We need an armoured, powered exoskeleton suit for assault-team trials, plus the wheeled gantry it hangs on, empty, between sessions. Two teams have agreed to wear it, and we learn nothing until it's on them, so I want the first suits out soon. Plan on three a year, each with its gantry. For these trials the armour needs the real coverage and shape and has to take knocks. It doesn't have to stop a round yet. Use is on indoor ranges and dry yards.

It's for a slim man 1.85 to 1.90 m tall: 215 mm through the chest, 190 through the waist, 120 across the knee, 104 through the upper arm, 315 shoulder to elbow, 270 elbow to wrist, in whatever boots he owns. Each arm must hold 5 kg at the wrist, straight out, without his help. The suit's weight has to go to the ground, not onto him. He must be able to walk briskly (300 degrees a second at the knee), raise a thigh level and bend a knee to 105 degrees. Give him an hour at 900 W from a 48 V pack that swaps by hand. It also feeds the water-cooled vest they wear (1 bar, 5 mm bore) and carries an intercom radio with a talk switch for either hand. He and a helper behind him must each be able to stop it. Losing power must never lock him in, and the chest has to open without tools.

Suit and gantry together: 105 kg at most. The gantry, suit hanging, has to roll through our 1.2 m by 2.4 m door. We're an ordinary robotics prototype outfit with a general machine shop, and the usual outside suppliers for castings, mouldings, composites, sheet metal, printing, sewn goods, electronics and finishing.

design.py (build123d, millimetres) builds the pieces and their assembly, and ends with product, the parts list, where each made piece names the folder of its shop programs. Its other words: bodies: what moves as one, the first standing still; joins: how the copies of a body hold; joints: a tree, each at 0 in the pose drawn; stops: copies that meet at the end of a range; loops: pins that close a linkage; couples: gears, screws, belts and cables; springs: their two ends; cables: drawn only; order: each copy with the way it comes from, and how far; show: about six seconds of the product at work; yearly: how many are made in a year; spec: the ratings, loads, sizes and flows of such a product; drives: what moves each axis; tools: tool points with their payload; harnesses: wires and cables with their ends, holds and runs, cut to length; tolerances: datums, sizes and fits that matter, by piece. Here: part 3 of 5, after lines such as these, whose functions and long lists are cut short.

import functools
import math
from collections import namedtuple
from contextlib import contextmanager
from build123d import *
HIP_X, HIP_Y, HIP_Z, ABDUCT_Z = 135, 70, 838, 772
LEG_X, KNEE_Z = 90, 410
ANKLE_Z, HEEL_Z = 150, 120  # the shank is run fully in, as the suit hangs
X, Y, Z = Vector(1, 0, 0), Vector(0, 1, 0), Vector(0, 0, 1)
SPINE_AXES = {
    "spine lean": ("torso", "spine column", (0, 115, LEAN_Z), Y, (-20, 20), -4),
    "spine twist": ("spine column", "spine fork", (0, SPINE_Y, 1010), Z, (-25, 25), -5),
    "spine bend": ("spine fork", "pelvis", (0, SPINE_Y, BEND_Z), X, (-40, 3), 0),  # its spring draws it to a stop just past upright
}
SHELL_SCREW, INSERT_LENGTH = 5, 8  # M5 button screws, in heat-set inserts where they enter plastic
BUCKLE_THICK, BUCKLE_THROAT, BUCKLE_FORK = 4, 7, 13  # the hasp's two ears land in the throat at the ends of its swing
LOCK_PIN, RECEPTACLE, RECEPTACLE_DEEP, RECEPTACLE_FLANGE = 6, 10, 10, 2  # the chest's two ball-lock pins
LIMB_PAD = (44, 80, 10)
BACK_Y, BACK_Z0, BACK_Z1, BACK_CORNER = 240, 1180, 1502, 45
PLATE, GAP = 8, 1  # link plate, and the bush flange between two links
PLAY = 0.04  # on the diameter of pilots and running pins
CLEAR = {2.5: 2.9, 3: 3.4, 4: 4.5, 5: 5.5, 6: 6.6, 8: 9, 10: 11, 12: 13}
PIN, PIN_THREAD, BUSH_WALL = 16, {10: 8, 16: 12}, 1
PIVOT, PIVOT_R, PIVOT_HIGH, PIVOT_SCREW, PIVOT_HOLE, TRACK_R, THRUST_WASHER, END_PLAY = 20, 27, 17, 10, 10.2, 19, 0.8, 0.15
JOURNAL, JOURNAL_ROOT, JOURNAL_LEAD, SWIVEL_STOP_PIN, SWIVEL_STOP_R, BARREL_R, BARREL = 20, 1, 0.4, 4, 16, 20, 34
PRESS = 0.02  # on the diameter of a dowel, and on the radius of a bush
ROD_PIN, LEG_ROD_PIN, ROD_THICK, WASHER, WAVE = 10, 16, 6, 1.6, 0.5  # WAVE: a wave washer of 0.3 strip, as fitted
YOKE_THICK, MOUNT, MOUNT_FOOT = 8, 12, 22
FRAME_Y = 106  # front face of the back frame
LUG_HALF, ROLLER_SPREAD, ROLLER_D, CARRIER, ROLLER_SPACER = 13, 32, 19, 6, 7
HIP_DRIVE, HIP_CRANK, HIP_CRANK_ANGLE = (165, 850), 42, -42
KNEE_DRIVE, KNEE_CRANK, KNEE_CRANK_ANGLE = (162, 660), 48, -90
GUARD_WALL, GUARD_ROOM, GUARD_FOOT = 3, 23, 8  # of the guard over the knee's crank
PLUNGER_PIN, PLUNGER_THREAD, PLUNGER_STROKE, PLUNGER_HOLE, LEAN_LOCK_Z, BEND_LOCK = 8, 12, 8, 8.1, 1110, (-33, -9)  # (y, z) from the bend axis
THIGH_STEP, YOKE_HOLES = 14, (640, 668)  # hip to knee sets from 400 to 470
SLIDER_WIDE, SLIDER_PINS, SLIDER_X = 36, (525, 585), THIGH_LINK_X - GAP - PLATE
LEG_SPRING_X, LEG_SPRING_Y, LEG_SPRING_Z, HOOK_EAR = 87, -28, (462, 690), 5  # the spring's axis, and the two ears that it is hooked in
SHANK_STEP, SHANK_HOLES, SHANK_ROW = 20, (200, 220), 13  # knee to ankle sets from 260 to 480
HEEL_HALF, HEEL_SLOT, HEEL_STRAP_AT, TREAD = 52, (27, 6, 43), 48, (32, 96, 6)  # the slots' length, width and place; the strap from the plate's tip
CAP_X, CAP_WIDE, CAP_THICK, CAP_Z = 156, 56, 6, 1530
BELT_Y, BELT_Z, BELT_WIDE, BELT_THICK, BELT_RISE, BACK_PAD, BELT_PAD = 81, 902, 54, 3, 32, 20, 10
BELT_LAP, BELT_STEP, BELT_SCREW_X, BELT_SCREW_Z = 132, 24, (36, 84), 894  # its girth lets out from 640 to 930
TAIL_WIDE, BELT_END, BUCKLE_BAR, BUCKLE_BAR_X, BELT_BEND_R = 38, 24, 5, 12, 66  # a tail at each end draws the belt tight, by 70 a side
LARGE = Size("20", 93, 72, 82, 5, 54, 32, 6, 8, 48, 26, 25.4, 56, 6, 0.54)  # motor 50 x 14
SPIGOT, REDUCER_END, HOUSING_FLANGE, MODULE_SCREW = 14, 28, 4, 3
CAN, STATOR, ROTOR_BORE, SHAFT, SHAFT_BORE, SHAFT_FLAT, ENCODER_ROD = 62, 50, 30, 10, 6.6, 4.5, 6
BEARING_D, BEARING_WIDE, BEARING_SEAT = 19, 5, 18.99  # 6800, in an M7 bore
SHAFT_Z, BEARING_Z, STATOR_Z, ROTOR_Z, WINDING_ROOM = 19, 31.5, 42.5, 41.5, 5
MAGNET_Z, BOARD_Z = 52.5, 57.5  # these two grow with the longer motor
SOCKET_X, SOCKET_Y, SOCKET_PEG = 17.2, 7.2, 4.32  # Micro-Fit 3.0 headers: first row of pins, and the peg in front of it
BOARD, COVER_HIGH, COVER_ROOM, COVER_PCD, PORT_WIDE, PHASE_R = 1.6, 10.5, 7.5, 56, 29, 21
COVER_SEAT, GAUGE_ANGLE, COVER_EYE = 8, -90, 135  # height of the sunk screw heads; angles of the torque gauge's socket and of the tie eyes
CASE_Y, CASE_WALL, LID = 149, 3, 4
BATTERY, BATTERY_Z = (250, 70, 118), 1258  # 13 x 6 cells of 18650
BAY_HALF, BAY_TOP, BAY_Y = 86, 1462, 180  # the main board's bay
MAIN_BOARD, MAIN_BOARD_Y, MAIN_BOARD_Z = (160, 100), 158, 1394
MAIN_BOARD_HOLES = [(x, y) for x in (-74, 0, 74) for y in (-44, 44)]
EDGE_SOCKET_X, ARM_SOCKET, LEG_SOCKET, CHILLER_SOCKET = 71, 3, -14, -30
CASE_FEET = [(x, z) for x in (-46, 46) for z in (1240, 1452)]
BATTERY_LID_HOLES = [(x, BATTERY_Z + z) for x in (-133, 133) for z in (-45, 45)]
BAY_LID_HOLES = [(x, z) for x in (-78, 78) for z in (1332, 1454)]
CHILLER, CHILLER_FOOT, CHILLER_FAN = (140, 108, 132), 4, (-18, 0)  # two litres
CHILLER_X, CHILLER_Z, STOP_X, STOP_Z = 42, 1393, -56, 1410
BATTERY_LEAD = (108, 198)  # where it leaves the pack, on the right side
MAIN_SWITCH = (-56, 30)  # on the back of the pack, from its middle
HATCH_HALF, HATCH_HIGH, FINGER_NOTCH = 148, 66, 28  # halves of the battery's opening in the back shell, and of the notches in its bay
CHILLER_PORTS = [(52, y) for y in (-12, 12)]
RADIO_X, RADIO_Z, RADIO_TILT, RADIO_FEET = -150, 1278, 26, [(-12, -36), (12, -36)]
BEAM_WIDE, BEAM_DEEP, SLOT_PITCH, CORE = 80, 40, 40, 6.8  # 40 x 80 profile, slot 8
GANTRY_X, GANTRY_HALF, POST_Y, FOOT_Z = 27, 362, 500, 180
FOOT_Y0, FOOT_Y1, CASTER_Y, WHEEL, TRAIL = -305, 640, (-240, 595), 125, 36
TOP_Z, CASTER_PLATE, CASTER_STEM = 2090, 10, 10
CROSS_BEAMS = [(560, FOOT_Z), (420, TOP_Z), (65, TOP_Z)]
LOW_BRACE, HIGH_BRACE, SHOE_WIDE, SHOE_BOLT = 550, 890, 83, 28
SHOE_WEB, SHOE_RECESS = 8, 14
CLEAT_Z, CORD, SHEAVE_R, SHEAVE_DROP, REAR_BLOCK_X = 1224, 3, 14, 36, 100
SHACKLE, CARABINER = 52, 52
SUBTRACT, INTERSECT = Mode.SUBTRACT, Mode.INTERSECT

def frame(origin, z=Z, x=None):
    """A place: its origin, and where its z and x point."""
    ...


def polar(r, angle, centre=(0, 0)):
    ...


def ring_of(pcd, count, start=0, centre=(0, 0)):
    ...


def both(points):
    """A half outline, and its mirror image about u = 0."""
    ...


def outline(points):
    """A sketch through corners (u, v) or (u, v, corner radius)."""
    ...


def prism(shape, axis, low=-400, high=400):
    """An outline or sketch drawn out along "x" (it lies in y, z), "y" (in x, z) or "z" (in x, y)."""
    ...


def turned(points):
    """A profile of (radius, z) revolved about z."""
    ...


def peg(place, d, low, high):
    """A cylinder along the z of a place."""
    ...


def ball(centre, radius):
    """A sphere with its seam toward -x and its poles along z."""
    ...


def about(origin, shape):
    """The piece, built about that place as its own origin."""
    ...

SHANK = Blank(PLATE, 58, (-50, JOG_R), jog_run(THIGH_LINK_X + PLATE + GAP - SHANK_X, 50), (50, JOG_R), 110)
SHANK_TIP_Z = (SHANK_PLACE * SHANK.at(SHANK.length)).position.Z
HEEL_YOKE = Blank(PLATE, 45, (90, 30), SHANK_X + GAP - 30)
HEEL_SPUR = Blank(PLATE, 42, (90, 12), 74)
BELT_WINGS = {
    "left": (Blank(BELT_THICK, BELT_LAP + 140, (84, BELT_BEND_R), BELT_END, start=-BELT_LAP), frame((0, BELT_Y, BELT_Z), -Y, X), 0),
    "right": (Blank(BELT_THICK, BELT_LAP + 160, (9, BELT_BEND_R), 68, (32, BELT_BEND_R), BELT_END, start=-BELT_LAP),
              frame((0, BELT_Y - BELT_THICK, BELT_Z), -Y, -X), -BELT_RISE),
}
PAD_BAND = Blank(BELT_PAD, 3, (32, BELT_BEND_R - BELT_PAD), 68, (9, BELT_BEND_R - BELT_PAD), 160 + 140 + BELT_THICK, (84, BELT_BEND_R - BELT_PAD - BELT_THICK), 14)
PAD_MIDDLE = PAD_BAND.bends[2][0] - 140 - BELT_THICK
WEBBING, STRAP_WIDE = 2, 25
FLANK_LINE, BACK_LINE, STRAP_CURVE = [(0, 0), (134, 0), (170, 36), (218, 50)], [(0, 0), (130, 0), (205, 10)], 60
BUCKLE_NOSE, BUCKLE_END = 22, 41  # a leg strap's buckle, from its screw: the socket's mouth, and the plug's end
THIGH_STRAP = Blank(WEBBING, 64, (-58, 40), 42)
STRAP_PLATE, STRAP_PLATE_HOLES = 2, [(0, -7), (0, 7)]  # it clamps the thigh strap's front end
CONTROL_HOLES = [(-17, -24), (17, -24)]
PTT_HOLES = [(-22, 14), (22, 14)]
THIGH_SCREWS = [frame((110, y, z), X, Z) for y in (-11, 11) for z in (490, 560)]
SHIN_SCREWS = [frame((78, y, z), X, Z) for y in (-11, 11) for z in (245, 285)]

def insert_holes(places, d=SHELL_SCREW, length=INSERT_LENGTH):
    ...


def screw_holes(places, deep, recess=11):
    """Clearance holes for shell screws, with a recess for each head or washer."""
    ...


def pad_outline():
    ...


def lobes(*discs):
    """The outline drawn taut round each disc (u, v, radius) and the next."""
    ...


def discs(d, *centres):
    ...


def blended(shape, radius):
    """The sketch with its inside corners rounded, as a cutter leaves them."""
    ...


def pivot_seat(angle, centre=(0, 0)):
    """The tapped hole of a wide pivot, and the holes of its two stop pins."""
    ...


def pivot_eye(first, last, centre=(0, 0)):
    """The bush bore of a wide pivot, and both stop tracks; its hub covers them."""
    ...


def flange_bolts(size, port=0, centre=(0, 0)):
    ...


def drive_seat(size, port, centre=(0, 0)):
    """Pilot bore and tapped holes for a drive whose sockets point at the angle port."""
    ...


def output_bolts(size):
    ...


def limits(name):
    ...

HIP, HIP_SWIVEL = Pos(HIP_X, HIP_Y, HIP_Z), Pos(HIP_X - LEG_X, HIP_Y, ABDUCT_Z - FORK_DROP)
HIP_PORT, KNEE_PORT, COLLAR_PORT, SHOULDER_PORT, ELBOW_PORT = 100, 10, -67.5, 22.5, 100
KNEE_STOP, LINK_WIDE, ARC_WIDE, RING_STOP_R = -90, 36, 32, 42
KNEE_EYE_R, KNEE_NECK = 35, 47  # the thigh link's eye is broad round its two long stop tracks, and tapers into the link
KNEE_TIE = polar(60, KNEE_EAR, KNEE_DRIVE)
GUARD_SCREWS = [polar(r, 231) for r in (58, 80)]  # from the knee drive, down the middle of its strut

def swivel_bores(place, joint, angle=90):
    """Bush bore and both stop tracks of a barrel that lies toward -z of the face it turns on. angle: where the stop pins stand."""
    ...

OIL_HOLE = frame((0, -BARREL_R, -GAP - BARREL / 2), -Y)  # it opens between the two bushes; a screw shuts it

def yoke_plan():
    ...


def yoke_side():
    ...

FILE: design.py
@functools.cache
def make_thigh_yoke():
    """A slim band from the hip's swivel behind the thigh, round and down to the slider on its outer side."""
    inner = SLIDER_X - YOKE_THICK
    with BuildPart() as part:
        add(prism(yoke_plan(), "z", KNEE_Z, HIP_Z))
        add(prism(yoke_side(), "x"), mode=INTERSECT)
        add(swivel_bores(HIP_SWIVEL, "hip rotation"), mode=SUBTRACT)
        add([peg(frame((inner, 0, z), X), CLEAR[8], 0, YOKE_THICK) for z in YOKE_HOLES], mode=SUBTRACT)
        add(peg(HIP_SWIVEL * OIL_HOLE, SHELL_SCREW, -BARREL_R, 1), mode=SUBTRACT)
    return about(HIP_SWIVEL, part.part)


def hook_ear(z):
    """The ear in which one end of a thigh's spring is hooked."""
    eye = (LEG_SPRING_Y, z - KNEE_Z)
    return lobes((-8, eye[1], HOOK_EAR), (*eye, HOOK_EAR)) - discs(4, eye)


def make_thigh_slider():
    """The thigh link's two bushed pins run in its slot; a row of holes sets the thigh's length. Origin at the knee, x back, y up"""
    row = [(0, YOKE_HOLES[0] - KNEE_Z + THIGH_STEP * k) for k in range(-2, 6)]
    low, high, pin = SLIDER_PINS[0] - limits("thigh slide")[1] - KNEE_Z, SLIDER_PINS[1] - KNEE_Z, ROD_PIN + 2 * (BUSH_WALL + PRESS)
    with BuildPart() as part:
        with BuildSketch():
            add(outline(both([(SLIDER_WIDE / 2, low - 14, 10), (SLIDER_WIDE / 2, row[2][1]), (11, row[-1][1] + 10, 10)])))
            add(hook_ear(LEG_SPRING_Z[1] + HOOK_EAR))
            add(discs(8, *row), mode=SUBTRACT)
            with Locations((0, (low + high) / 2)):
                SlotOverall(high - low + pin, pin + 0.2, rotation=90, mode=SUBTRACT)
        extrude(amount=PLATE)
    return part.part


def make_thigh_link():
    """Its strut carries the knee drive behind the thigh. Origin at the knee, x back, y up"""
    row = [(0, z - KNEE_Z) for z in SLIDER_PINS]
    drive, tie = ((y, z - KNEE_Z) for y, z in (KNEE_DRIVE, KNEE_TIE))
    half, top = LINK_WIDE / 2, row[-1][1] + 12
    with BuildPart() as part:
        with BuildSketch():
            add(outline([(-half, 0), (half, 0), (half, 32, 20), polar(23, -38, drive), polar(23, 142, drive), (half, 100, 6), (half, top, 10), (-half, top, 10)]))
            add(lobes((0, 0, KNEE_EYE_R), (0, KNEE_NECK, half - 1)))
            add([discs(2 * LARGE.ring_r, drive), lobes((*drive, 8), (*tie, 8)), hook_ear(LEG_SPRING_Z[0] - HOOK_EAR)])
            add(drive_seat(LARGE, KNEE_PORT, drive), mode=SUBTRACT)
            add([discs(PIN_THREAD[ROD_PIN], *row), discs(CLEAR[6], tie), *pivot_eye(*[KNEE_STOP + a for a in limits("knee")])], mode=SUBTRACT)
            add(discs(SHELL_SCREW, *[(place.position.Y, place.position.Z - KNEE_Z) for place in THIGH_SCREWS]), mode=SUBTRACT)
            with Locations(drive):
                add(discs(SHELL_SCREW, *GUARD_SCREWS), mode=SUBTRACT)
        extrude(amount=PLATE)
    return part.part


def crank_guard_outline(wall=0):
    """Drawn taut round the knee drive's ring and the path of its crank pin."""
    first, last = (KNEE_CRANK_ANGLE + a for a in limits("knee"))
    ring, eye = LARGE.ring_r - wall, LEG_ROD_PIN + 4 - wall
    spread = math.degrees(math.acos((ring - eye) / KNEE_CRANK))
    with BuildSketch() as sketch:
        with BuildLine():
            low = CenterArc(polar(KNEE_CRANK, first), eye, first - spread, spread)
            CenterArc((0, 0), KNEE_CRANK + eye, first, last - first)
            high = CenterArc(polar(KNEE_CRANK, last), eye, last, spread)
            front = CenterArc((0, 0), ring, last + spread, 360 + first - last - 2 * spread)
            Line(high @ 1, front @ 0)
            Line(front @ 1, low @ 0)
        make_face()
    return sketch.sketch


def make_crank_guard():
    """Keeps the wearer's hand from the knee's crank"""
    slope = math.degrees(math.atan2(KNEE_Z - KNEE_DRIVE[1], -KNEE_DRIVE[0]))
    with BuildPart() as part:
        add(prism(crank_guard_outline(), "z", 0, GUARD_ROOM + GUARD_WALL))
        fillet(part.edges().group_by(Axis.Z)[-1], GUARD_WALL)
        add(prism(lobes((0, 0, 14), (*GUARD_SCREWS[-1], 9)), "z", 0, GUARD_FOOT))
        add(prism(crank_guard_outline(GUARD_WALL), "z", 0, GUARD_ROOM), mode=SUBTRACT)
        add(Rot(0, 0, slope) * prism([(0, 9), (90, 9), (90, 75), (23, 75), (23, KNEE_CRANK + 12), (0, KNEE_CRANK + 12)], "z", 0, GUARD_ROOM - 4), mode=SUBTRACT)  # the rod's way
        add([peg(Pos(p), CLEAR[SHELL_SCREW], 0, GUARD_FOOT) for p in GUARD_SCREWS], mode=SUBTRACT)
    return part.part


def shank_link_flat():
    along = lambda z, y=0: (SHANK.length + SHANK_TIP_Z - z, y)
    with BuildSketch() as flat:
        add(outline([(0, -LINK_WIDE / 2), (SHANK.length, -LINK_WIDE / 2, 10), (SHANK.length, LINK_WIDE / 2, 10), (0, LINK_WIDE / 2)]))
        Circle(PIVOT_R)
        add([*pivot_seat(KNEE_STOP + 90), discs(PIN_THREAD[LEG_ROD_PIN], (KNEE_CRANK, 0))], mode=SUBTRACT)
        add([discs(6, *map(along, SHANK_HOLES)), discs(SHELL_SCREW, *[along(p.position.Z, p.position.Y) for p in SHIN_SCREWS])], mode=SUBTRACT)
    return flat.sketch


def make_shank_link():
    return SHANK.folded(shank_link_flat())


def make_ankle_link():
    """Slides out of the shin to set the shank's length"""
    row = [(0, SHANK_HOLES[0] - ANKLE_Z + SHANK_STEP * k) for k in range(SHANK_ROW)]
    with BuildPart() as part:
        with BuildSketch():
            add(blended(lobes((0, 0, 15), (0, row[-1][1] - 3, 15)) + discs(2 * PIVOT_R), 6))
            add([*pivot_seat(90), discs(CLEAR[6], *row)], mode=SUBTRACT)
        extrude(amount=PLATE)
    return part.part


def heel_yoke_flat():
    heel = (HEEL_YOKE.length, ANKLE_Z - HEEL_Z)
    with BuildSketch() as flat:
        add([lobes((0, 0, 12), (34, heel[1], 12), (*heel, 12)), discs(2 * PIVOT_R, (0, 0), heel)])
        add([*pivot_eye(*[-90 - a for a in limits("ankle flexion")]), *pivot_eye(*[90 + a for a in limits("ankle roll")], heel)], mode=SUBTRACT)
    return flat.sketch


def make_heel_yoke():
    return HEEL_YOKE.folded(heel_yoke_flat())


def heel_spur_flat():
    tip, (long, wide, aside) = HEEL_SPUR.length, HEEL_SLOT
    edge = [(22, 0), (22, tip - 69, 4), (HEEL_HALF, tip - 69, 6), (HEEL_HALF, tip, 30)]
    with BuildSketch() as flat:
        add([outline([(x, y, *corner) for y, x, *corner in both(edge)]), discs(2 * PIVOT_R)])
        add(pivot_seat(0), mode=SUBTRACT)
        with Locations(*[(tip - HEEL_STRAP_AT, way * aside) for way in (1, -1)]):
            RectangleRounded(long, wide, 1, mode=SUBTRACT)
    return flat.sketch


def make_heel_spur():
    """The wearer stands on it with the heel of any boot, so that the leg bears on the ground"""
    return HEEL_SPUR.folded(heel_spur_flat())


def make_heel_tread():
    """Meets the ground straight under the ankle"""
    long, wide, thick = TREAD
    return prism([(-long / 2, -wide / 2, 3), (long / 2, -wide / 2, 27), (long / 2, wide / 2, 27), (-long / 2, wide / 2, 3)], "z", 0, thick)


# ---------------------------------------------------------------- belt, straps and pads
def belt_flat(hand):
    (wing, place, rise), half = BELT_WINGS[hand], BELT_WIDE / 2
    start, *bend = wing.bends[0]
    climb = [(start + wing.allowance(*bend) + 1, 0), (wing.bends[-1][0] - 1, rise)] if rise else []
    edge, row = [(-BELT_LAP, 0), *climb, (wing.length, rise)], (BELT_SCREW_Z - BELT_Z) * Plane(place).y_dir.Z
    with BuildSketch() as flat:
        add(outline([*[(x, y - half) for x, y in edge], *[(x, y + half) for x, y in reversed(edge)]]))
        add(discs(CLEAR[5], *[(x, row) for x in range(BELT_STEP - BELT_LAP, BELT_LAP, BELT_STEP)]), mode=SUBTRACT)
    return flat.sketch


def make_belt(hand):
    return BELT_WINGS[hand][0].folded(belt_flat(hand))


def strap_flat(strap):
    """A limb's strap begins in the plug of its buckle."""
    half, start = STRAP_WIDE / 2, BUCKLE_NOSE + 3
    with BuildSketch() as flat:
        add(outline([(start, -half, 4), (strap.length + 10, -half, 4), (strap.length + 10, half, 4), (start, half, 4)]))
        if strap is THIGH_STRAP:
            add(discs(CLEAR[4], *[(strap.length + x, y) for x, y in STRAP_PLATE_HOLES]), mode=SUBTRACT)
        else:
            add(discs(CLEAR[5], (strap.length, 0)), mode=SUBTRACT)
    return flat.sketch


def make_strap(strap):
    return strap.folded(strap_flat(strap))


def band_flat(band, wide):
    return outline([(band.start, -wide / 2), (band.length, -wide / 2, 6), (band.length, wide / 2, 6), (band.start, wide / 2)])


def make_band(band, wide):
    """Plain webbing, sewn at one end; the other is drawn through a buckle."""
    return band.folded(band_flat(band, wide))


def make_harness_strap(line, eyelets):
    """Cut to the curve in which it hangs"""
    with BuildPart() as part:
        with BuildSketch():
            with BuildLine():
                FilletPolyline(*line, radius=STRAP_CURVE)
                offset(amount=STRAP_WIDE / 2)
            make_face()
            add(discs(CLEAR[5], *[line[0], line[-1]][:eyelets]), mode=SUBTRACT)
        extrude(amount=WEBBING)
    return part.part


def belt_pad_flat():
    """One padded band round the hips, which swells into a lobe on each side of the spine."""
    half, (first, second, _) = BELT_WIDE / 2 + 3, PAD_BAND.bends
    climb = [(0, BELT_RISE), (first[0] + PAD_BAND.allowance(*first[1:]) + 6, BELT_RISE, 20), (second[0] - 6, 0, 20)]
    lobed = lambda points: [(PAD_MIDDLE + x, *rest) for x, *rest in sorted(both(points))]
    top = lobed([(0, 35, 30), (36, 47, 26), (68, 26, 34), (130, half, 200)])
    bottom = lobed([(0, -54, 24), (42, -69, 30), (76, -42, 50), (130, -half, 100)])
    return outline([*[(x, y - half, *r) for x, y, *r in climb], *bottom, (PAD_BAND.length, -half, 10), (PAD_BAND.length, half, 10), *top[::-1],
                    *[(x, y + half, *r) for x, y, *r in climb[::-1]]])


def make_belt_pad():
    return PAD_BAND.folded(belt_pad_flat())


def make_limb_pad():
    return prism(pad_outline(), "z", 0, LIMB_PAD[2])


def make_back_pad():
    return prism(both([(34, -90, 12), (72, -50, 20), (70, 84, 20)]), "z", 0, BACK_PAD)


# ---------------------------------------------------------------- equipment case
def battery_bay(grow):
    wide, _, high = BATTERY
    return both([(wide / 2 + 0.5 + grow, BATTERY_Z - high / 2 - 0.5 - grow, 2 + grow), (wide / 2 + 0.5 + grow, BATTERY_Z + high / 2 + 0.5 + grow, 2 + grow)])


def board_bay(grow):
    low = BATTERY_Z + BATTERY[2] / 2 + 0.5 + CASE_WALL
    return both([(BAY_HALF - CASE_WALL + grow, low - grow), (BAY_HALF - CASE_WALL + grow, BAY_TOP - CASE_WALL + grow, 3 + grow)])


BATTERY_LID_Y = CASE_Y + CASE_WALL + BATTERY[1]
CASE_ORIGIN = Pos(0, CASE_Y, 1330)
MAIN_BOARD_PLACE = frame((0, MAIN_BOARD_Y, MAIN_BOARD_Z), Y, -X)


def make_equipment_case():
    floor = CASE_Y + CASE_WALL
    lid_screws = [*[frame((x, BATTERY_LID_Y, z), Y) for x, z in BATTERY_LID_HOLES], *[frame((x, BAY_Y, z), Y) for x, z in BAY_LID_HOLES]]
    feet = [frame((x, FRAME_Y + PLATE, z), -Y) for x, z in CASE_FEET]
    posts = [MAIN_BOARD_PLACE * Pos(p) for p in MAIN_BOARD_HOLES]
    with BuildPart() as part:
        add([prism(battery_bay(CASE_WALL), "y", CASE_Y, BATTERY_LID_Y), prism(board_bay(CASE_WALL), "y", CASE_Y, BAY_Y)])
        add([prism(battery_bay(0), "y", floor, 300), prism(board_bay(0), "y", floor, 300)], mode=SUBTRACT)
        add([peg(place, 12, CASE_Y - place.position.Y, 0) for place in lid_screws])
        add([peg(place, 14, FRAME_Y + PLATE - floor, 0) for place in feet])
        add([peg(place, 8, floor - MAIN_BOARD_Y - 1, 0) for place in posts])
        add([*insert_holes(lid_screws, 4, 6), *insert_holes(feet), *insert_holes(posts, 3, 4)], mode=SUBTRACT)
        # windows for the sockets on the board's edges, and for the battery's leads
        add(prism([(MAIN_BOARD_Y, MAIN_BOARD_Z - 38, 2), (BAY_Y - 6, MAIN_BOARD_Z - 38, 2), (BAY_Y - 6, MAIN_BOARD_Z + 38, 2),
                   (MAIN_BOARD_Y, MAIN_BOARD_Z + 38, 2)], "x"), mode=SUBTRACT)
        add(Pos(-BATTERY_LEAD[0], BATTERY_LEAD[1]) * prism(both([(12, -12, 6), (12, 40)]), "z", BATTERY_Z, BAY_TOP), mode=SUBTRACT)
        notch = [(y, BATTERY_Z + z, *corner) for z, y, *corner in both([(FINGER_NOTCH, BATTERY_LID_Y - 42, 12), (FINGER_NOTCH, BATTERY_LID_Y + 1)])]
        add(prism(notch, "x"), mode=SUBTRACT)  # fingers grip the pack at both ends
    return about(CASE_ORIGIN, part.part)


def make_battery_lid():
    with BuildPart() as part:
        with BuildSketch():
            RectangleRounded(2 * BATTERY_LID_HOLES[-1][0] + 14, BATTERY[2] + 1 + 2 * CASE_WALL, 6)
            add(discs(CLEAR[4], *[(x, z - BATTERY_Z) for x, z in BATTERY_LID_HOLES]), mode=SUBTRACT)
            add(discs(20, MAIN_SWITCH), mode=SUBTRACT)
        extrude(amount=LID)
    return part.part


CHILLER_HOLES = [(x, z) for x in (-22, 22) for z in (-61, 61)]
STOP_HOLES = [(0, -26), (0, 26)]


def make_bay_lid():
    """Shuts the main board in, and carries chiller and stop button."""
    own = lambda points, x0=0, z0=0: [(x + x0, z + z0 - MAIN_BOARD_Z) for x, z in points]
    with BuildPart() as part:
        with BuildSketch():
            add(outline(both([(BAY_HALF, 1322 - MAIN_BOARD_Z, 3), (BAY_HALF, BAY_TOP - MAIN_BOARD_Z, 6)])))
            add(discs(CLEAR[4], *own(BAY_LID_HOLES)), mode=SUBTRACT)
            add(discs(4, *own(CHILLER_HOLES, CHILLER_X, CHILLER_Z), *own(STOP_HOLES, STOP_X, STOP_Z)), mode=SUBTRACT)
        extrude(amount=LID)
    return part.part


# ---------------------------------------------------------------- gantry
def beam_section():
    """Outline of the 40 x 80 profile with its six slots, and of the hollow in its middle."""
    slot = [(-4.1, 0), (-4.1, 4), (-10, 4), (-10, 7), (-4.5, 12.5), (4.5, 12.5), (10, 7), (10, 4), (4.1, 4), (4.1, 0)]
    w, h, p = BEAM_WIDE / 2, BEAM_DEEP / 2, SLOT_PITCH / 2
    half = [(2 - w, -h), *[(x + u, v - h) for x in (-p, p) for u, v in slot], (w - 2, -h), (w, 2 - h), *[(w - v, u) for u, v in slot], (w, h - 2)]
    return [*half, *[(-u, -v) for u, v in half]], both([(7, -16.5), (7, -11.5), (12.5, -6), (12.5, 6), (7, 11.5), (7, 16.5)])


def beam(length, tapped=False, down=(), across=(), shoes=()):
    """A length of profile along z. tapped: M8 in both ends of its cores; down, across, shoes: z of bolt holes."""
    edge, hollow = beam_section()
    cores = [(way * SLOT_PITCH / 2, 0) for way in (1, -1)]
    with BuildPart() as part:
        with BuildSketch():
            add(outline(edge))
            add([outline(hollow), discs(CORE, *cores)], mode=SUBTRACT)
        extrude(amount=length)
        add([*[peg(Pos(*core, z), 8, -25, 25) for core in cores for z in (0, length) if tapped],
             *[peg(frame((x, 0, z), Y), 8.2, -30, 30) for x, _ in cores for z in down],
             *[peg(frame((0, 0, z + x), X), 8.2, -50, 50) for x, _ in cores for z in across],
             *[peg(frame((0, 0, z), Y), CLEAR[10], -30, 30) for z in shoes]], mode=SUBTRACT)
    return part.part


SHOE_SEAT = (BEAM_DEEP / 2 * math.sqrt(0.5), 4 + BEAM_DEEP / 2 * math.sqrt(0.5))  # middle of the face that takes the brace
POST_FACE, POST_LENGTH = POST_Y - BEAM_DEEP / 2, TOP_Z - FOOT_Z - BEAM_DEEP


def shoe_reach(brace):
    """From the corner that a brace spans to the heel of each of its shoes."""
    return brace * math.sqrt(0.5) + SHOE_SEAT[1] - SHOE_SEAT[0]


def make_gantry_foot():
    return beam(FOOT_Y1 - FOOT_Y0, down=[POST_Y - FOOT_Y0], across=[CROSS_BEAMS[0][0] - FOOT_Y0],
                shoes=[POST_FACE - shoe_reach(LOW_BRACE) - SHOE_BOLT - FOOT_Y0])


def make_gantry_arm():
    return beam(POST_Y + BEAM_DEEP - FOOT_Y0, down=[POST_Y - FOOT_Y0], across=[y - FOOT_Y0 for y, _ in CROSS_BEAMS[1:]],
                shoes=[POST_FACE - shoe_reach(HIGH_BRACE) - SHOE_BOLT - FOOT_Y0])


def make_gantry_post():
    return beam(POST_LENGTH, True, shoes=[shoe_reach(LOW_BRACE) + SHOE_BOLT, POST_LENGTH - shoe_reach(HIGH_BRACE) - SHOE_BOLT])


def make_cross_beam():
    return beam(2 * GANTRY_HALF - BEAM_WIDE, True)


def make_brace(length):
    return beam(length, True)


SHOE_FACE = frame((0, *SHOE_SEAT), (0, -1, 1), X)


def make_brace_shoe():
    """Sets a square-cut brace at 45 degrees on a beam. z stands off the beam, y runs away from the brace."""
    with BuildPart() as part:
        add(prism([(0, 0), (45, 0), (45, 20, 10), (30.5, 34.5, 1), (0, 4)], "x", -SHOE_WIDE / 2, SHOE_WIDE / 2))
        for way in (1, -1):
            screw = SHOE_FACE * Pos(way * SLOT_PITCH / 2, 0)
            add([peg(screw, CLEAR[8], -SHOE_WEB, 0), peg(screw, SHOE_RECESS, -40, -SHOE_WEB)], mode=SUBTRACT)
        add(peg(Pos(0, SHOE_BOLT), 10, 0, 20), mode=SUBTRACT)
    return part.part


CASTER_HOLES = [(x, y) for x in (-SLOT_PITCH / 2, SLOT_PITCH / 2) for y in (-34, 34)]


def make_caster_plate():
    """Takes a caster's stem midway between the foot's slots"""
    with BuildPart() as part:
        with BuildSketch():
            RectangleRounded(70, 96, 8)
            add([discs(CASTER_STEM), discs(CLEAR[8], *CASTER_HOLES)], mode=SUBTRACT)
        extrude(amount=CASTER_PLATE)
    return part.part


SIDE_PLATE_HOLES = [(-BEAM_DEEP / 2, -48), (SHOE_SEAT[1] + 36, 36 - SHOE_SEAT[0])]  # out from the post's face, up from the shoe's heel


def make_side_plate():
    span = math.dist(*SIDE_PLATE_HOLES)
    with BuildPart() as part:
        with BuildSketch():
            add(lobes((0, 0, 17), (span, 0, 17)))
            add(discs(CLEAR[8], (0, 0), (span, 0)), mode=SUBTRACT)
        extrude(amount=5)
    return part.part


# ---------------------------------------------------------------- drive module
COVER_HOLES = ring_of(COVER_PCD, 3, 60)
PHASE_PINS = [polar(PHASE_R, angle) for angle in (150, 180, 210)]
LIP_Z, LIP = BEARING_Z + BEARING_WIDE, 1  # a lip between the two bearings takes the wave generator's thrust either way


def tube(bore, d, low, high):
    return turned([(bore / 2, low), (d / 2, low), (d / 2, high), (bore / 2, high)])

def module_screws(size):
    """These two hold reducer and motor together until the drive is bolted in."""
    return ring_of(size.pcd, 2)


def gauge_lead(size):
    return polar(size.pcd / 2, GAUGE_ANGLE)


def housing_profile(size):
    """(radius, z) round the housing as it leaves the lathe."""
    rim, flange = BOARD_Z + size.longer, REDUCER_END + HOUSING_FLANGE
    return [(size.rear_pilot / 2 + 0.5, REDUCER_END), (size.flange / 2, REDUCER_END), (size.flange / 2, flange), (CAN / 2, flange), (CAN / 2, rim),
            (STATOR / 2 + 0.5, rim), (STATOR / 2, rim - 0.5), (STATOR / 2, STATOR_Z), (BEARING_SEAT / 2 + 0.4, STATOR_Z), (BEARING_SEAT / 2, STATOR_Z - 0.4),
            (BEARING_SEAT / 2, LIP_Z + LIP), (8, LIP_Z + LIP), (8, LIP_Z), (BEARING_SEAT / 2, LIP_Z),
            (BEARING_SEAT / 2, BEARING_Z + 0.4), (BEARING_SEAT / 2 + 0.4, BEARING_Z), (size.rear_pilot / 2, BEARING_Z), (size.rear_pilot / 2, REDUCER_END + 0.5)]


def make_drive_housing(size):
    with BuildPart() as part:
        add(turned(housing_profile(size)))
        add(tube(24, STATOR - 2, STATOR_Z - WINDING_ROOM, STATOR_Z), mode=SUBTRACT)  # room for the end windings, round the bearing hub
        add([peg(Pos(p), CLEAR[size.bolt], REDUCER_END, REDUCER_END + HOUSING_FLANGE) for p in (*flange_bolts(size), gauge_lead(size))], mode=SUBTRACT)
        add([peg(Pos(p), CLEAR[MODULE_SCREW], REDUCER_END, REDUCER_END + HOUSING_FLANGE) for p in module_screws(size)], mode=SUBTRACT)
        add([peg(Pos(*p, BOARD_Z + size.longer), 2.5, -9, 0) for p in COVER_HOLES], mode=SUBTRACT)
    return part.part


def shaft_profile(size):
    end, seat = MAGNET_Z + size.longer, (ROTOR_BORE - PLAY) / 2
    return [(SHAFT / 2 - 0.4, SHAFT_Z), (SHAFT / 2, SHAFT_Z + 0.4), (SHAFT / 2, STATOR_Z), (6.2, STATOR_Z), (6.2, STATOR_Z + 0.5), (seat - 0.5, STATOR_Z + 0.5),
            (seat, STATOR_Z + 1), (seat, end - 1), (16.5, end - 1), (16.5, end), (7 - PLAY / 2, end), (7 - PLAY / 2, end + 2)]


def make_rotor_shaft(size):
    with BuildPart() as part:
        add(turned([(SHAFT_BORE / 2, SHAFT_Z), *shaft_profile(size), (SHAFT_BORE / 2, MAGNET_Z + size.longer + 2)]))
        add(prism([(SHAFT_FLAT, -6), (8, -6), (8, 6), (SHAFT_FLAT, 6)], "z", SHAFT_Z, BEARING_Z - 2), mode=SUBTRACT)  # drives the wave generator
    return part.part


def make_encoder_rod(size):
    """Brings the output's angle through the hollow shaft to the board."""
    return tube(0, ENCODER_ROD, 4, MAGNET_Z + size.longer)


def make_drive_cover():
    """Nylon, so that it stays cool against the wearer. The roof is open over the plugs' latches."""
    eye = lobes((CAN / 2 - 1, 0, 4.5), (CAN / 2 + 2, 0, 4.5)) - discs(4.5, (CAN / 2 + 2.3, 0))
    gap = lambda start, half: [(start, -half), (CAN, -half), (CAN, half), (start, half)]
    with BuildPart() as part:
        add(turned([(STATOR / 2, 0), (CAN / 2, 0), (CAN / 2, COVER_HIGH, 2), (0, COVER_HIGH), (0, COVER_ROOM), (STATOR / 2, COVER_ROOM)]))
        add([Rot(0, 0, way * COVER_EYE) * prism(eye, "z", 2, 8) for way in (1, -1)])  # for a cable tie
        add([prism(gap(SOCKET_X - 2, PORT_WIDE / 2), "z", 0, COVER_HIGH), Rot(0, 0, GAUGE_ANGLE) * prism(gap(0, 4.5), "z", 0, 4.5)], mode=SUBTRACT)
        add([peg(Pos(p), CLEAR[2.5], 0, COVER_HIGH) for p in COVER_HOLES], mode=SUBTRACT)
        add([prism(lobes((x, y, 2.6), (2 * x, 2 * y, 2.6)), "z", COVER_SEAT, COVER_HIGH) for x, y in COVER_HOLES], mode=SUBTRACT)
    return part.part


def make_driver_board():
    with BuildPart() as part:
        with BuildSketch():
            Circle(CAN / 2)
            add([discs(2.7, *COVER_HOLES), discs(1.5, *PHASE_PINS)], mode=SUBTRACT)
            add(discs(3, *[(SOCKET_X + SOCKET_PEG, y) for y in (SOCKET_Y, -SOCKET_Y)]), mode=SUBTRACT)
        extrude(amount=BOARD)
    return part.part


def make_main_board():
    with BuildPart() as part:
        with BuildSketch():
            Rectangle(*MAIN_BOARD)
            add(discs(3.2, *MAIN_BOARD_HOLES), mode=SUBTRACT)
            x = EDGE_SOCKET_X + SOCKET_PEG
            add(discs(3, *both([(x, ARM_SOCKET), (x, LEG_SOCKET)]), (-x, CHILLER_SOCKET)), mode=SUBTRACT)
        extrude(amount=BOARD)
    return part.part


# ---------------------------------------------------------------- bought parts
SEAL_CORD = 1.5


def seal_bore(size):
    return size.rear_pilot + 6


def make_reducer_case(size):
    """Circular spline with its torque gauge, and the outer race and lip seal of the crossed-roller bearing."""
    bore = size.out / 2 + 0.1
    with BuildPart() as part:
        add(turned([(bore, GAP), (size.pilot / 2 - 0.5, GAP), (size.pilot / 2, GAP + 0.5), (size.pilot / 2, GAP + PLATE), (size.flange / 2, GAP + PLATE),
                    (size.flange / 2, REDUCER_END), ((size.rear_pilot - PLAY) / 2, REDUCER_END), ((size.rear_pilot - PLAY) / 2, REDUCER_END + 3),
                    (size.spline_r + 0.1, REDUCER_END + 3), (size.spline_r + 0.1, 22), (bore, 22)]))
        add(tube(seal_bore(size) - 0.6, seal_bore(size) + 3.6, REDUCER_END - 1.2, REDUCER_END), mode=SUBTRACT)
        add([peg(Pos(p), CLEAR[size.bolt], 0, REDUCER_END) for p in flange_bolts(size)], mode=SUBTRACT)
        add([peg(Pos(*p, REDUCER_END), MODULE_SCREW, -8, 0) for p in module_screws(size)], mode=SUBTRACT)
    return part.part


def make_flexspline(size):
    """The flexspline's cup on its output flange."""
    r = size.spline_r
    with BuildPart() as part:
        add(turned([(0, -3), (SPIGOT / 2 - 0.5, -3), ((SPIGOT - PLAY) / 2, -2.5), ((SPIGOT - PLAY) / 2, 0), (size.out / 2, 0), (size.out / 2, 13),
                    (r, 13), (r, 30.5), (r - 0.6, 30.5), (r - 0.6, 14), ((ENCODER_ROD + PLAY) / 2, 14), ((ENCODER_ROD + PLAY) / 2, 4), (0, 4)]))
        add([peg(Pos(p), size.out_bolt, 0, 11) for p in output_bolts(size)], mode=SUBTRACT)
    return part.part


def make_wave_generator(size):
    cam = size.spline_r - 0.7
    with BuildPart() as part:
        add(turned([(0, SHAFT_Z), (9, SHAFT_Z), (9, 24), (cam, 24), (cam, 30.5), (6.2, 30.5), (6.2, BEARING_Z), (0, BEARING_Z)]))
        add(peg(Pos(), SHAFT + PLAY / 2, SHAFT_Z, BEARING_Z), mode=SUBTRACT)
        add(prism([(SHAFT_FLAT + PLAY, -3), (6, -3), (6, 3), (SHAFT_FLAT + PLAY, 3)], "z", SHAFT_Z, BEARING_Z - 3))
    return part.part


def stack(size):
    """The length of a motor's laminations: 10 in size 17, and 14 in size 20."""
    return MAGNET_Z + size.longer - STATOR_Z - 2


def make_stator(size):
    """Laminations and potted windings; its three phase pins reach through the driver board."""
    top = STATOR_Z + stack(size)
    with BuildPart() as part:
        add([tube(36, STATOR - PLAY, STATOR_Z, top), tube(37, STATOR - 3, STATOR_Z - 4, top + 4.5)])
        add([peg(Pos(p), 1.3, top, BOARD_Z + size.longer + BOARD + 1) for p in PHASE_PINS])
    return part.part


def make_rotor(size):
    return tube(ROTOR_BORE, 35, ROTOR_Z, MAGNET_Z - 1 + size.longer)


def make_o_ring(size):
    with BuildPart() as part:
        Torus((seal_bore(size) + SEAL_CORD) / 2, SEAL_CORD / 2)
    return part.part


def with_socket(profile, top, flats, deep):
    with BuildPart() as part:
        add(turned(profile))
        with BuildSketch(Plane.XY.offset(top)):
            RegularPolygon(flats / 2, 6, major_radius=False)
        extrude(amount=-deep, mode=SUBTRACT)
    return part.part


STANDARD = {"Cap": "ISO4762", "Button": "ISO7380", "Countersunk": "ISO10642"}
CAP_HEAD = {2.5: 4.5, 3: 5.5, 4: 7, 5: 8.5, 6: 10, 8: 13, 10: 16}
BUTTON_HEAD = {3: 5.7, 4: 7.6, 5: 9.5, 6: 10.5, 8: 14}


def make_screw(kind, d, length):
    shank = [(0, -length), (0.4 * d, -length), (d / 2, 0.1 * d - length)]
    if kind == "Cap":
        r = CAP_HEAD[d] / 2
        return with_socket([*shank, (d / 2, 0), (r, 0), (r, 0.9 * d), (r - 0.1 * d, d), (0, d)], d, 0.78 * d, 0.55 * d)
    if kind == "Button":
        r = BUTTON_HEAD[d] / 2
        head = [(d / 2, 0), (r, 0), (r, 0.08 * d), (0.8 * r, 0.36 * d), (0.42 * d, 0.55 * d), (0, 0.55 * d)]
        return with_socket([*shank, *head], 0.55 * d, 0.62 * d, 0.35 * d)
    return with_socket([*shank, (d / 2, -0.62 * d), (1.12 * d, 0), (0, 0)], 0, 0.62 * d, 0.4 * d)


def make_shoulder_screw(d, shoulder, thread):
    """A ground pivot pin with a low head; its shoulder seats at z = 0."""
    r, head = PIN_THREAD[d] / 2, d / 2 + 4
    return with_socket([(0, -thread), (r - 0.6, -thread), (r, 0.6 - thread), (r, 0), (d / 2, 0), (d / 2, shoulder), (head, shoulder),
                        (head, shoulder + 3), (head - 0.5, shoulder + 3.5), (0, shoulder + 3.5)], shoulder + 3.5, d / 2, 3)


def make_bush(d, length):
    bore, seat = (d + PLAY) / 2, d / 2 + BUSH_WALL + PRESS
    return turned([(bore, 0, 1.2), (d / 2 + 3.5, 0), (d / 2 + 3.5, GAP), (seat, GAP), (seat, length - 0.5), (seat - 0.3, length), (bore, length)])


def make_dowel(d, length):
    return turned([(0, 0), (d / 2 - 0.5, 0), (d / 2, 0.5), (d / 2, length - 0.5), (d / 2 - 0.5, length), (0, length)])


def make_nut(d, flats, high, collar=0):
    with BuildPart() as part:
        with BuildSketch():
            RegularPolygon(flats / 2, 6, major_radius=False)
            Circle(d / 2, mode=SUBTRACT)
        extrude(amount=high)
        if collar:
            add(turned([(d / 2, high), (0.47 * flats, high), (0.4 * flats, high + collar), (d / 2, high + collar)]))
    return part.part


def make_roller():
    """The outer ring of a 626 ball bearing, with its shields."""
    with BuildPart() as part:
        add(tube(10.4, ROLLER_D, 0, 6))
        add([tube(10, 15.5, 0, 0.3), tube(10, 15.5, 5.7, 6)], mode=SUBTRACT)
    return part.part


def make_slot_nut():
    """z = 0 is the beam's face."""
    with BuildPart() as part:
        add(prism(both([(4, -11.5), (9, -6.5), (9, -4), (3.9, -4), (3.9, -1)]), "y", -10, 10))
        add(peg(Pos(), 8, -12, 0), mode=SUBTRACT)
    return part.part


def make_end_cap():
    with BuildPart() as part:
        add(prism(both([(BEAM_WIDE / 2, -BEAM_DEEP / 2, 3), (BEAM_WIDE / 2, BEAM_DEEP / 2, 3)]), "z", 0, 4))
        for way in (1, -1):
            add([peg(Pos(way * SLOT_PITCH / 2, 0), CORE + 0.08, -10, 0), peg(Pos(way * SLOT_PITCH / 2, 0), 9, 4, 5)])
    return part.part


AXLE = frame((0, TRAIL, WHEEL / 2 - FOOT_Z + BEAM_DEEP / 2), X)


def make_caster_fork(locking):
    """z = 0 is the underside of the gantry's foot. A locking one has a pedal behind its wheel."""
    with BuildPart() as part:
        add([peg(Pos(), CASTER_STEM, -CASTER_PLATE, 0), peg(Pos(), 26, -14, -CASTER_PLATE), peg(Pos(), 60, -30, -14)])
        for low in (-25, 21):
            add(prism(lobes((0, -38, 18), (TRAIL, AXLE.position.Z, 13)), "x", low, low + 4))
        add([peg(AXLE, 12, -25, 25), peg(AXLE, 19, 25, 32), peg(AXLE, 19, -32, -25)])
        if locking:
            add(prism([(20, -22), (70, -22, 10), (110, -44, 2), (108, -49, 2), (68, -28, 6), (20, -28)], "x", -16, 16))
    return part.part


def make_caster_wheel():
    """Five spokes on each side of its web, and a chevron tread."""
    half = [(6.05, 20.5), (16, 20.5), (18, 5), (44, 5), (47, 16), (WHEEL / 2, 16, 6)]
    groove = prism([(-1.5, 0), (4.5, -17), (7.5, -17), (1.5, 0), (7.5, 17), (4.5, 17)], "x", WHEEL / 2 - 2.5, WHEEL)
    with BuildPart() as part:
        add(turned([*half, *[(p[0], -p[1], *p[2:]) for p in reversed(half)]]))
        with PolarLocations(32, 5):
            Box(34, 7, 29)
        add([Rot(0, 0, angle) * groove for angle in range(6, 360, 12)], mode=SUBTRACT)
    return part.part


def make_cleat():
    """A horn cleat on a foot plate; z stands off the post, y is up."""
    with BuildPart() as part:
        add(prism(both([(14, -62, 6), (14, 62, 6)]), "z", 0, 5))
        add(prism(lobes((0, -14, 5), (0, 14, 5)), "z", 5, 24))
        add(prism(both([(20, 22), (42, 25, 1.5), (42, 30, 1.5), (0, 32, 40)]), "x", -5, 5))
        add([peg(Pos(0, y), CLEAR[8], 0, 5) for y in (-52, 52)], mode=SUBTRACT)
    return part.part


def make_block():
    """The cheeks, pin and M8 stem of a pulley block"""
    pin = frame((0, 0, -SHEAVE_DROP), Y)
    with BuildPart() as part:
        add(prism(both([(18, -SHEAVE_DROP - 18, 17), (18, 0, 4)]), "y", -8, 8))
        add(prism(both([(20, -70), (20, -10)]), "y", -5, 5), mode=SUBTRACT)
        add([peg(pin, 6, -6, 6), peg(Pos(), 8, 0, 11)])
    return part.part


def make_sheave():
    groove = SHEAVE_R - CORD / 2
    return turned([(3.05, -4.5), (16, -4.5), (16, -3.5), (groove, -1.6), (groove, 1.6), (16, 3.5), (16, 4.5), (3.05, 4.5)])


BOW, NOSE = (0, 11), (0, CARABINER - 6)  # centres of the carabiner's two bends
TAPER = math.degrees(math.asin(5 / (NOSE[1] - BOW[1])))
GATE = polar(11, TAPER, BOW), polar(6, TAPER, NOSE)


def make_carabiner():
    """Pear-shaped; z = 0 and CARABINER are the middles of its wire at both ends."""
    with BuildPart() as part:
        with BuildLine(Plane.XZ) as path:
            bow = ThreePointArc(GATE[0], (0, 0), polar(11, 180 - TAPER, BOW))
            back = Line(bow @ 1, polar(6, 180 - TAPER, NOSE))
            ThreePointArc(back @ 1, (0, CARABINER), GATE[1])
        with BuildSketch(Plane(path.wire() @ 0, z_dir=path.wire() % 0)):
            Circle(2.5)
        sweep(path=path.wire())
    return part.part


def make_carabiner_gate():
    low, high = (Vector(x, 0, z) for x, z in GATE)
    span = (high - low).length
    return about(frame(low, high - low).inverse(), turned([(0, 0), (2.5, 0), (3, 1), (3, span - 1), (2.5, span), (0, span)]))


def make_shackle():
    """A swivel snap shackle, with its release pin."""
    with BuildPart() as part:
        with Locations(Pos(0, 0, 8) * Rot(0, 90, 0), Pos(0, 0, SHACKLE - 7) * Rot(0, 90, 0)):
            Torus(7.5, 2.5)
        add(turned([(0, 14.5), (5, 14.5), (6.5, 18), (6.5, 26), (3.5, 27), (3.5, 30), (6, 31), (6, 36), (4, 38.5), (0, 38.5)]))
        add(peg(frame((0, 0, 22), X), 6, -9, 9))
    return part.part


def make_ladder_buckle():
    """Sewn to a strap's end."""
    with BuildPart() as part:
        add(prism([(-9, -15, 3), (23, -15, 3), (23, 15, 3), (-9, 15, 3)], "z", 0, 3))
        chamfer(part.edges().group_by(Axis.Z)[-1], 2)
        add([prism([(x, -12), (x + 4, -12), (x + 4, 12), (x, 12)], "z", 0, 3) for x in (8, 15)], mode=SUBTRACT)
        add(prism([(-5.5, -12), (5.5, -12), (5.5, 12), (-5.5, 12)], "z", 0, 3), mode=SUBTRACT)
    return part.part


def make_harness_adjuster():
    """The webbing lies on z = 0, behind the two outer bars; the middle one pinches it."""
    half = STRAP_WIDE / 2 + 1
    with BuildPart() as part:
        with BuildSketch(Plane.XY.offset(-2.5)):
            RectangleRounded(26, 2 * half + 7, 4)
            RectangleRounded(19, 2 * half, 1, mode=SUBTRACT)
        extrude(amount=2.5)
        chamfer(part.faces().sort_by(Axis.Z)[0].outer_wire().edges(), 1)
        add(prism(both([(half + 3, 0), (half + 3, WEBBING + 1.7, 1)]), "x", -2, 2))
        add(prism(both([(half, 0), (half, WEBBING - 0.3)]), "x", -2, 2), mode=SUBTRACT)
    return part.part


def make_buckle_socket():
    """The half of a side-release buckle that is screwed to a shell."""
    with BuildPart() as part:
        add(prism([(-8, -16, 5), (BUCKLE_NOSE, -16), (BUCKLE_NOSE, 16), (-8, 16, 5)], "z", 0, 8))
        add(prism([(-5.5, -13), (BUCKLE_NOSE, -13), (BUCKLE_NOSE, 13), (-5.5, 13)], "z", WEBBING, 6.5), mode=SUBTRACT)
        add([prism([(1, way * 10, 2), (14, way * 10, 2), (14, way * 17), (1, way * 17)], "z", WEBBING, 8) for way in (1, -1)], mode=SUBTRACT)
        add(screw_holes([Pos(0, 0, WEBBING)], WEBBING), mode=SUBTRACT)
    return part.part


def make_buckle_plug():
    """Its two prongs snap into the socket; its ladder holds the strap where it is drawn to."""
    prong = [(BUCKLE_NOSE, 10.8), (BUCKLE_NOSE, 12.8), (14, 12.8), (14, 13.7), (10, 13.7), (2, 12), (2, 10.8)]
    half = STRAP_WIDE / 2 + 0.5
    slot = lambda start, end: [(BUCKLE_NOSE + start, -half), (BUCKLE_NOSE + end, -half), (BUCKLE_NOSE + end, half), (BUCKLE_NOSE + start, half)]
    with BuildPart() as part:
        add(prism([(BUCKLE_NOSE, -16), (BUCKLE_END, -16, 3), (BUCKLE_END, 16, 3), (BUCKLE_NOSE, 16)], "z", -1.5, 6.3))
        add([prism([(x, way * y) for x, y in prong], "z", WEBBING + 0.1, 6.3) for way in (1, -1)])
        add([prism(slot(3, 30), "z", 0, WEBBING), prism(slot(3, 7), "z"), prism(slot(11, 15), "z")], mode=SUBTRACT)
    return part.part


LOCK_GRIP = BUCKLE_THICK + CAP_THICK + RECEPTACLE_DEEP + RECEPTACLE_FLANGE


def make_lock_pin():
    """Its button lets the two balls sink; z = 0 is under its head."""
    r = LOCK_PIN / 2
    with BuildPart() as part:
        add(turned([(0, -LOCK_GRIP - 5), (r - 0.8, -LOCK_GRIP - 5), (r, -LOCK_GRIP - 4), (r, 0), (5, 0), (5, 4), (8, 6), (8, 8), (3, 8), (3, 10.5), (0, 10.5)]))
        add([ball((0, way * (r - 0.6), -LOCK_GRIP - 1), 1.2) for way in (1, -1)])
    return part.part


def make_receptacle():
    bore, seat, foot = LOCK_PIN / 2 + 0.05, RECEPTACLE / 2, -RECEPTACLE_DEEP - RECEPTACLE_FLANGE
    return turned([(bore, foot), (8, foot), (8, -RECEPTACLE_DEEP), (seat, -RECEPTACLE_DEEP), (seat, -0.5), (seat - 0.3, 0), (bore + 0.5, 0), (bore, -0.5)])


def make_thumb_screw():
    return turned([(0, -10), (1.6, -10), (2, -9.6), (2, 0), (4, 0), (4, 6), (8, 6), (8, 9.5, 0.5), (0, 9.5)])


def make_belt_buckle(tongue):
    """One half of the quick-release buckle. The tail turns round its bar, and the pull jams both layers in its throat; the belt ends at x = 0."""
    half, nose, high = TAIL_WIDE / 2 + 0.5, 14 if tongue else 22, BUCKLE_BAR + 2 * WEBBING
    span = lambda x0, x1, y: [(x0, -y), (x1, -y), (x1, y), (x0, y)]
    with BuildPart() as part:
        add(prism([(1, -half - 9, 3), (24, -half - 9, 5), (38, -nose, 5), (38, nose, 5), (24, half + 9, 5), (1, half + 9, 3)], "z", -2, high + 2))
        add([prism(span(0, 7, half), "z", 0, high), prism(span(6, 19, half), "z")], mode=SUBTRACT)
        add(peg(frame((BUCKLE_BAR_X, 0, high / 2), Y), BUCKLE_BAR, -half, half))
        for z0, z1 in ((-3, 2.5), (6.5, 12)) if tongue else ((2.3, 6.7),):
            add(prism(span(24, 39, 40 if tongue else 16), "z", z0, z1), mode=SUBTRACT)
    return part.part


def make_belt_keeper():
    """Stretched round the belt's end, it holds the loose tail down."""
    loop = lambda wall: outline(both([(BELT_WIDE / 2 + wall, -BELT_THICK - wall), (BELT_WIDE / 2 + wall, wall / 2),
                                      (TAIL_WIDE / 2 + wall / 2, BUCKLE_BAR + 2 * WEBBING + wall)]))
    with BuildPart() as part:
        add(prism(loop(1.5), "x", -6, 6))
        fillet(part.edges().filter_by(Axis.X), 1.5)
        add(prism(loop(0), "x"), mode=SUBTRACT)
    return part.part


def make_plunger_body():
    """z = 0 is the face that it is screwed into."""
    bore, thread = PLUNGER_PIN / 2 + 0.03, PLUNGER_THREAD / 2
    with BuildPart() as part:
        with BuildSketch():
            RegularPolygon(7, 6, major_radius=False)
        extrude(amount=16)
        add(turned([(0, -PLATE), (thread - 0.6, -PLATE), (thread, 0.6 - PLATE), (thread, 0), (0, 0)]))
        add([peg(Pos(), 2 * bore, -PLATE, 8), peg(Pos(), 5.1, 8, 16)], mode=SUBTRACT)
    return part.part


def make_plunger_pin():
    """Drawn back, where a quarter turn of the knob parks it."""
    r, knob = PLUNGER_PIN / 2, 16 + PLUNGER_STROKE
    return turned([(0, -PLATE), (r - 0.6, -PLATE), (r, 0.6 - PLATE), (r, 8), (2.5, 8), (2.5, knob), (7, knob), (7, knob + 6), (12, knob + 9),
                   (12, knob + 14, 2), (0, knob + 14)])


def make_control_unit():
    with BuildPart() as part:
        add(prism([(-46, -14, 8), (40, -14, 6), (54, -4, 3), (54, 4, 3), (40, 14, 6), (-46, 14, 8)], "z", 0, 15))
        chamfer(part.edges().group_by(Axis.Z)[-1], 2)
        add(prism(both([(25, -31, 4), (27, -10)]), "z", 0, 6))
        add([prism([(way * 13, -8, 1), (way * 32, -8, 2), (way * 34, 8, 2), (way * 13, 8, 1)], "z", 15, 16.5) for way in (1, -1)])
        add(prism(discs(40, (0, 8)) - discs(30, (0, 8)), "z", 4, 10))  # lanyard hoop
        add([tube(18, 22, 15, 16.5), turned([(0, 15), (8, 15), (8, 17), (5, 18.5), (0, 18.5)])])
        add([peg(Pos(p), CLEAR[3], 0, 6) for p in CONTROL_HOLES], mode=SUBTRACT)
    return part.part


def make_talk_switch(cable=True):
    """x runs down, to its cable if it has one; the button faces -y."""
    with BuildPart() as part:
        add(prism(both([(12, -17, 3), (18, -9), (28, -9, 3), (28, 9, 3)]), "z", 0, 18))
        chamfer(part.edges().group_by(Axis.Z)[-1], 2)
        add(prism(both([(28, 0), (28, 19, 4)]), "z", 0, 6))
        add([peg(frame((0, -16, 10), -Y), 16, 0, 9), peg(frame((0, -16, 10), -Y), 12, 9, 14)])
        if cable:
            add(frame((27, 0, 9), X) * turned([(0, 0), (7, 0), (7, 4), (5, 4), (5, 6), (6.5, 6), (6.5, 9), (4.5, 9), (4.5, 11), (5.5, 11), (5, 16), (0, 16)]))
        add([peg(Pos(p), CLEAR[3], 0, 6) for p in PTT_HOLES], mode=SUBTRACT)
        add([peg(Pos(x, 0), 3, 16, 18) for x in (-18, 18)], mode=SUBTRACT)  # wells of its cover's screws
    return part.part


def make_tie_mount():
    with BuildPart() as part:
        add(prism(both([(6.5, -6.5, 1.5), (6.5, 6.5, 1.5)]), "z", 0, 4))
        add(prism(both([(2, 1.2), (2, 2.8)]), "y"), mode=SUBTRACT)
    return part.part


def make_radio():
    with BuildPart() as part:
        add(prism(both([(20, -28, 4), (20, 32, 4)]), "z", 0, 24))
        add(prism(both([(20, -43, 4), (20, -20)]), "z", 0, 4))
        with BuildSketch(Plane.XY.offset(24)):  # its grille
            with Locations((0, 10)), GridLocations(4, 4, 6, 7):
                Rectangle(2.5, 2.5)
        extrude(amount=-1.5, mode=SUBTRACT)
        add([peg(Pos(p), CLEAR[4], 0, 4) for p in RADIO_FEET], mode=SUBTRACT)
    return part.part


def make_battery():
    with BuildPart() as part:
        Box(*BATTERY)
        fillet(part.edges().filter_by(Axis.Y), 6)
        add(peg(frame((MAIN_SWITCH[0], BATTERY[1] / 2, MAIN_SWITCH[1]), Y), 16, 0, 14))
    return part.part


COUPLING_HIGH = CHILLER_FOOT + CHILLER[2] + 12


def chiller_outline(grow=0):
    wide, high, _ = CHILLER
    return both([(wide / 2 + grow, -high / 2 - grow, 6 + grow), (wide / 2 + grow, high / 2 + grow, 6 + grow)])


def make_chiller():
    """Pump, reservoir and thermoelectric cooler with its heat sink. Outside the back shell, its fan draws air in from behind and blows it out
    above and below; the garment's hoses plug into two dry-break couplings."""
    (_, high, deep), (fan, _) = CHILLER, CHILLER_FAN
    top = CHILLER_FOOT + deep
    with BuildPart() as part:
        add([prism(both([(29, -67, 5), (29, 67, 5)]), "z", 0, CHILLER_FOOT), prism(chiller_outline(), "z", CHILLER_FOOT, top)])
        add([Pos(CHILLER_FAN) * tube(d, d + 10, top - 4, top) for d in (32, 48, 64, 80)], mode=SUBTRACT)
        for way in (1, -1):
            add([prism([(fan - 45, z), (fan + 45, z), (fan + 45, z + 5), (fan - 45, z + 5)], "y", way * high / 2 - 4, way * high / 2 + 4)
                 for z in range(top - 72, top - 26, 8)], mode=SUBTRACT)
        for port in CHILLER_PORTS:
            add(peg(Pos(port), 14, top, COUPLING_HIGH))
            add(peg(Pos(port), 7, top - 24, COUPLING_HIGH), mode=SUBTRACT)
        add(peg(frame((CHILLER_PORTS[0][0], 0, top - 22), Y), 8, -17, 17), mode=SUBTRACT)
        add([peg(Pos(p), CLEAR[4], 0, CHILLER_FOOT) for p in CHILLER_HOLES], mode=SUBTRACT)
    return part.part


def make_stop_button():
    top = BACK_Y - BAY_Y - LID
    with BuildPart() as part:
        add([prism(both([(15, -32, 4), (15, 32, 4)]), "z", 0, 4), prism(both([(17, -20, 4), (17, 20, 4)]), "z", 0, 40)])
        add(turned([(0, 40), (11, 40), (11, top + 2), (15, top + 2), (15, top + 8), (9, top + 12), (0, top + 12)]))
        add([peg(Pos(p), CLEAR[4], 0, 4) for p in STOP_HOLES], mode=SUBTRACT)
    return part.part


def make_spring_post(d, high, length):
    """The spring's hook lies under its head."""
    r, collar = d / 2, d / 2 + 2
    return turned([(0, -length), (r - 0.6, -length), (r, 0.6 - length), (r, 0), (collar, 0), (collar, 0.8), (r, 0.8), (r, high - 2.8), (collar, high - 2.8),
                   (collar, high), (0, high)])


def make_balance_spring(coil, length):
    return tube(coil.outer - 2 * coil.wire, coil.outer, 0, length)


def make_cord(knot, blocks, cleat):
    """Knotted to the carabiner, over both sheaves, and made fast on the cleat. Origin at the knot's eye."""
    horn = Vector(0, 0, 14 + 5 + CORD / 2)
    aloft = [(block * Pos(0, 0, -SHEAVE_DROP) * Rot(0, start + a, 0) * Pos(0, 0, SHEAVE_R + 0.6)).position
             for block, start in zip(blocks, (-90, 0)) for a in range(0, 91, 30)]
    bends = [(knot * Pos(0, 0, 14)).position, *aloft, aloft[-1] - Z * 12, cleat + horn + Z * 3]
    with BuildSketch() as turns:
        add(lobes((0, -14, 5 + 2 * CORD), (0, 14, 5 + 2 * CORD)))
        add(lobes((0, -14, 5.02), (0, 14, 5.02)), mode=SUBTRACT)
    with BuildPart() as part:
        add([peg(frame(a, b - a), CORD, 0, (b - a).length) for a, b in zip(bends, bends[1:])])
        add([ball(p, CORD / 2 + 0.2) for p in bends[1:-1]])
        add([knot * Rot(0, 90, 0) * Solid.make_torus(2.6 + CORD / 2, CORD / 2), peg(knot, 7, 4.2, 20), peg(knot * frame((0, 0, 12), (1, -1, -1)), CORD, 0, 30)])
        add([frame(cleat, X, Y) * prism(turns.sketch, "z", -5, 5), peg(frame(cleat - horn, -Z), CORD, 0, 130)])
    return about(Pos(knot.position), part.part)


# ---------------------------------------------------------------- pose
def turn(at, axis, angle):
    return Pos(at) * Location((0, 0, 0), tuple(axis), angle) * Pos(-Vector(at))


def hinge(name, parent, child, at, axis, span, angle):
    """Turns a body into its pose, and lists its joint from there."""
    POSE[child] = POSE[parent] * turn(at, axis, angle)
    posed = Plane(POSE[parent] * frame(at, axis))
    JOINTS[name] = {"name": name, "type": "hinge", "on": parent, "moves": child, "at": posed.origin, "axis": posed.z_dir}
    if span:
        JOINTS[name]["range"] = [span[0] - angle, span[1] - angle]


JOINTS, POSE = {}, {"torso": Location()}
for *_, spine_at, spine_axis, _, spine_angle in SPINE_AXES.values():
    POSE["torso"] = turn(spine_at, spine_axis, -spine_angle) * POSE["torso"]  # so that the pelvis stands square

# ---------------------------------------------------------------- pieces
ARMOUR, BLACK = "#34363a paint", "#1c1d1f plastic"
PRINTED, PRINTED_BLACK = ("PA12", ARMOUR), ("PA12", BLACK)
TITANIUM, DARK_TITANIUM = ("titanium grade 2", "titanium"), ("titanium grade 2", "#26282b paint")
ANODISED, PROFILE = ("aluminium 7075-T6", "#2b2d30 anodised"), ("aluminium 6063-T6", "#2b2d30 anodised")
SHEET, STAINLESS = ("aluminium 5052-H32", "#2b2d30 anodised"), ("stainless steel 304", "stainless steel")
STEEL, ACETAL = ("alloy steel 42CrMo4", "#26282b paint"), ("acetal (POM)", BLACK)  # quenched and tempered steel where a drive's peak would yield titanium
ALLOY_TITANIUM = ("titanium grade 5", "#26282b paint")  # in its place on plates whose weight the balance springs carry
GUNMETAL, GREY_STEEL = ("aluminium 7075-T6", "#6a6d70 anodised"), ("alloy steel 42CrMo4", "#6a6d70 paint")
NYLON, FOAM, FR4 = ("fabric", "#232426 webbing"), ("foam", "#1f2022 cloth"), ("FR4", "green")
HIP_ROD, KNEE_ROD = (math.dist(HIP_DRIVE, (HIP_Y, HIP_Z)), 14, LEG_ROD_PIN), (math.dist(KNEE_DRIVE, (0, KNEE_Z)), 18, LEG_ROD_PIN)
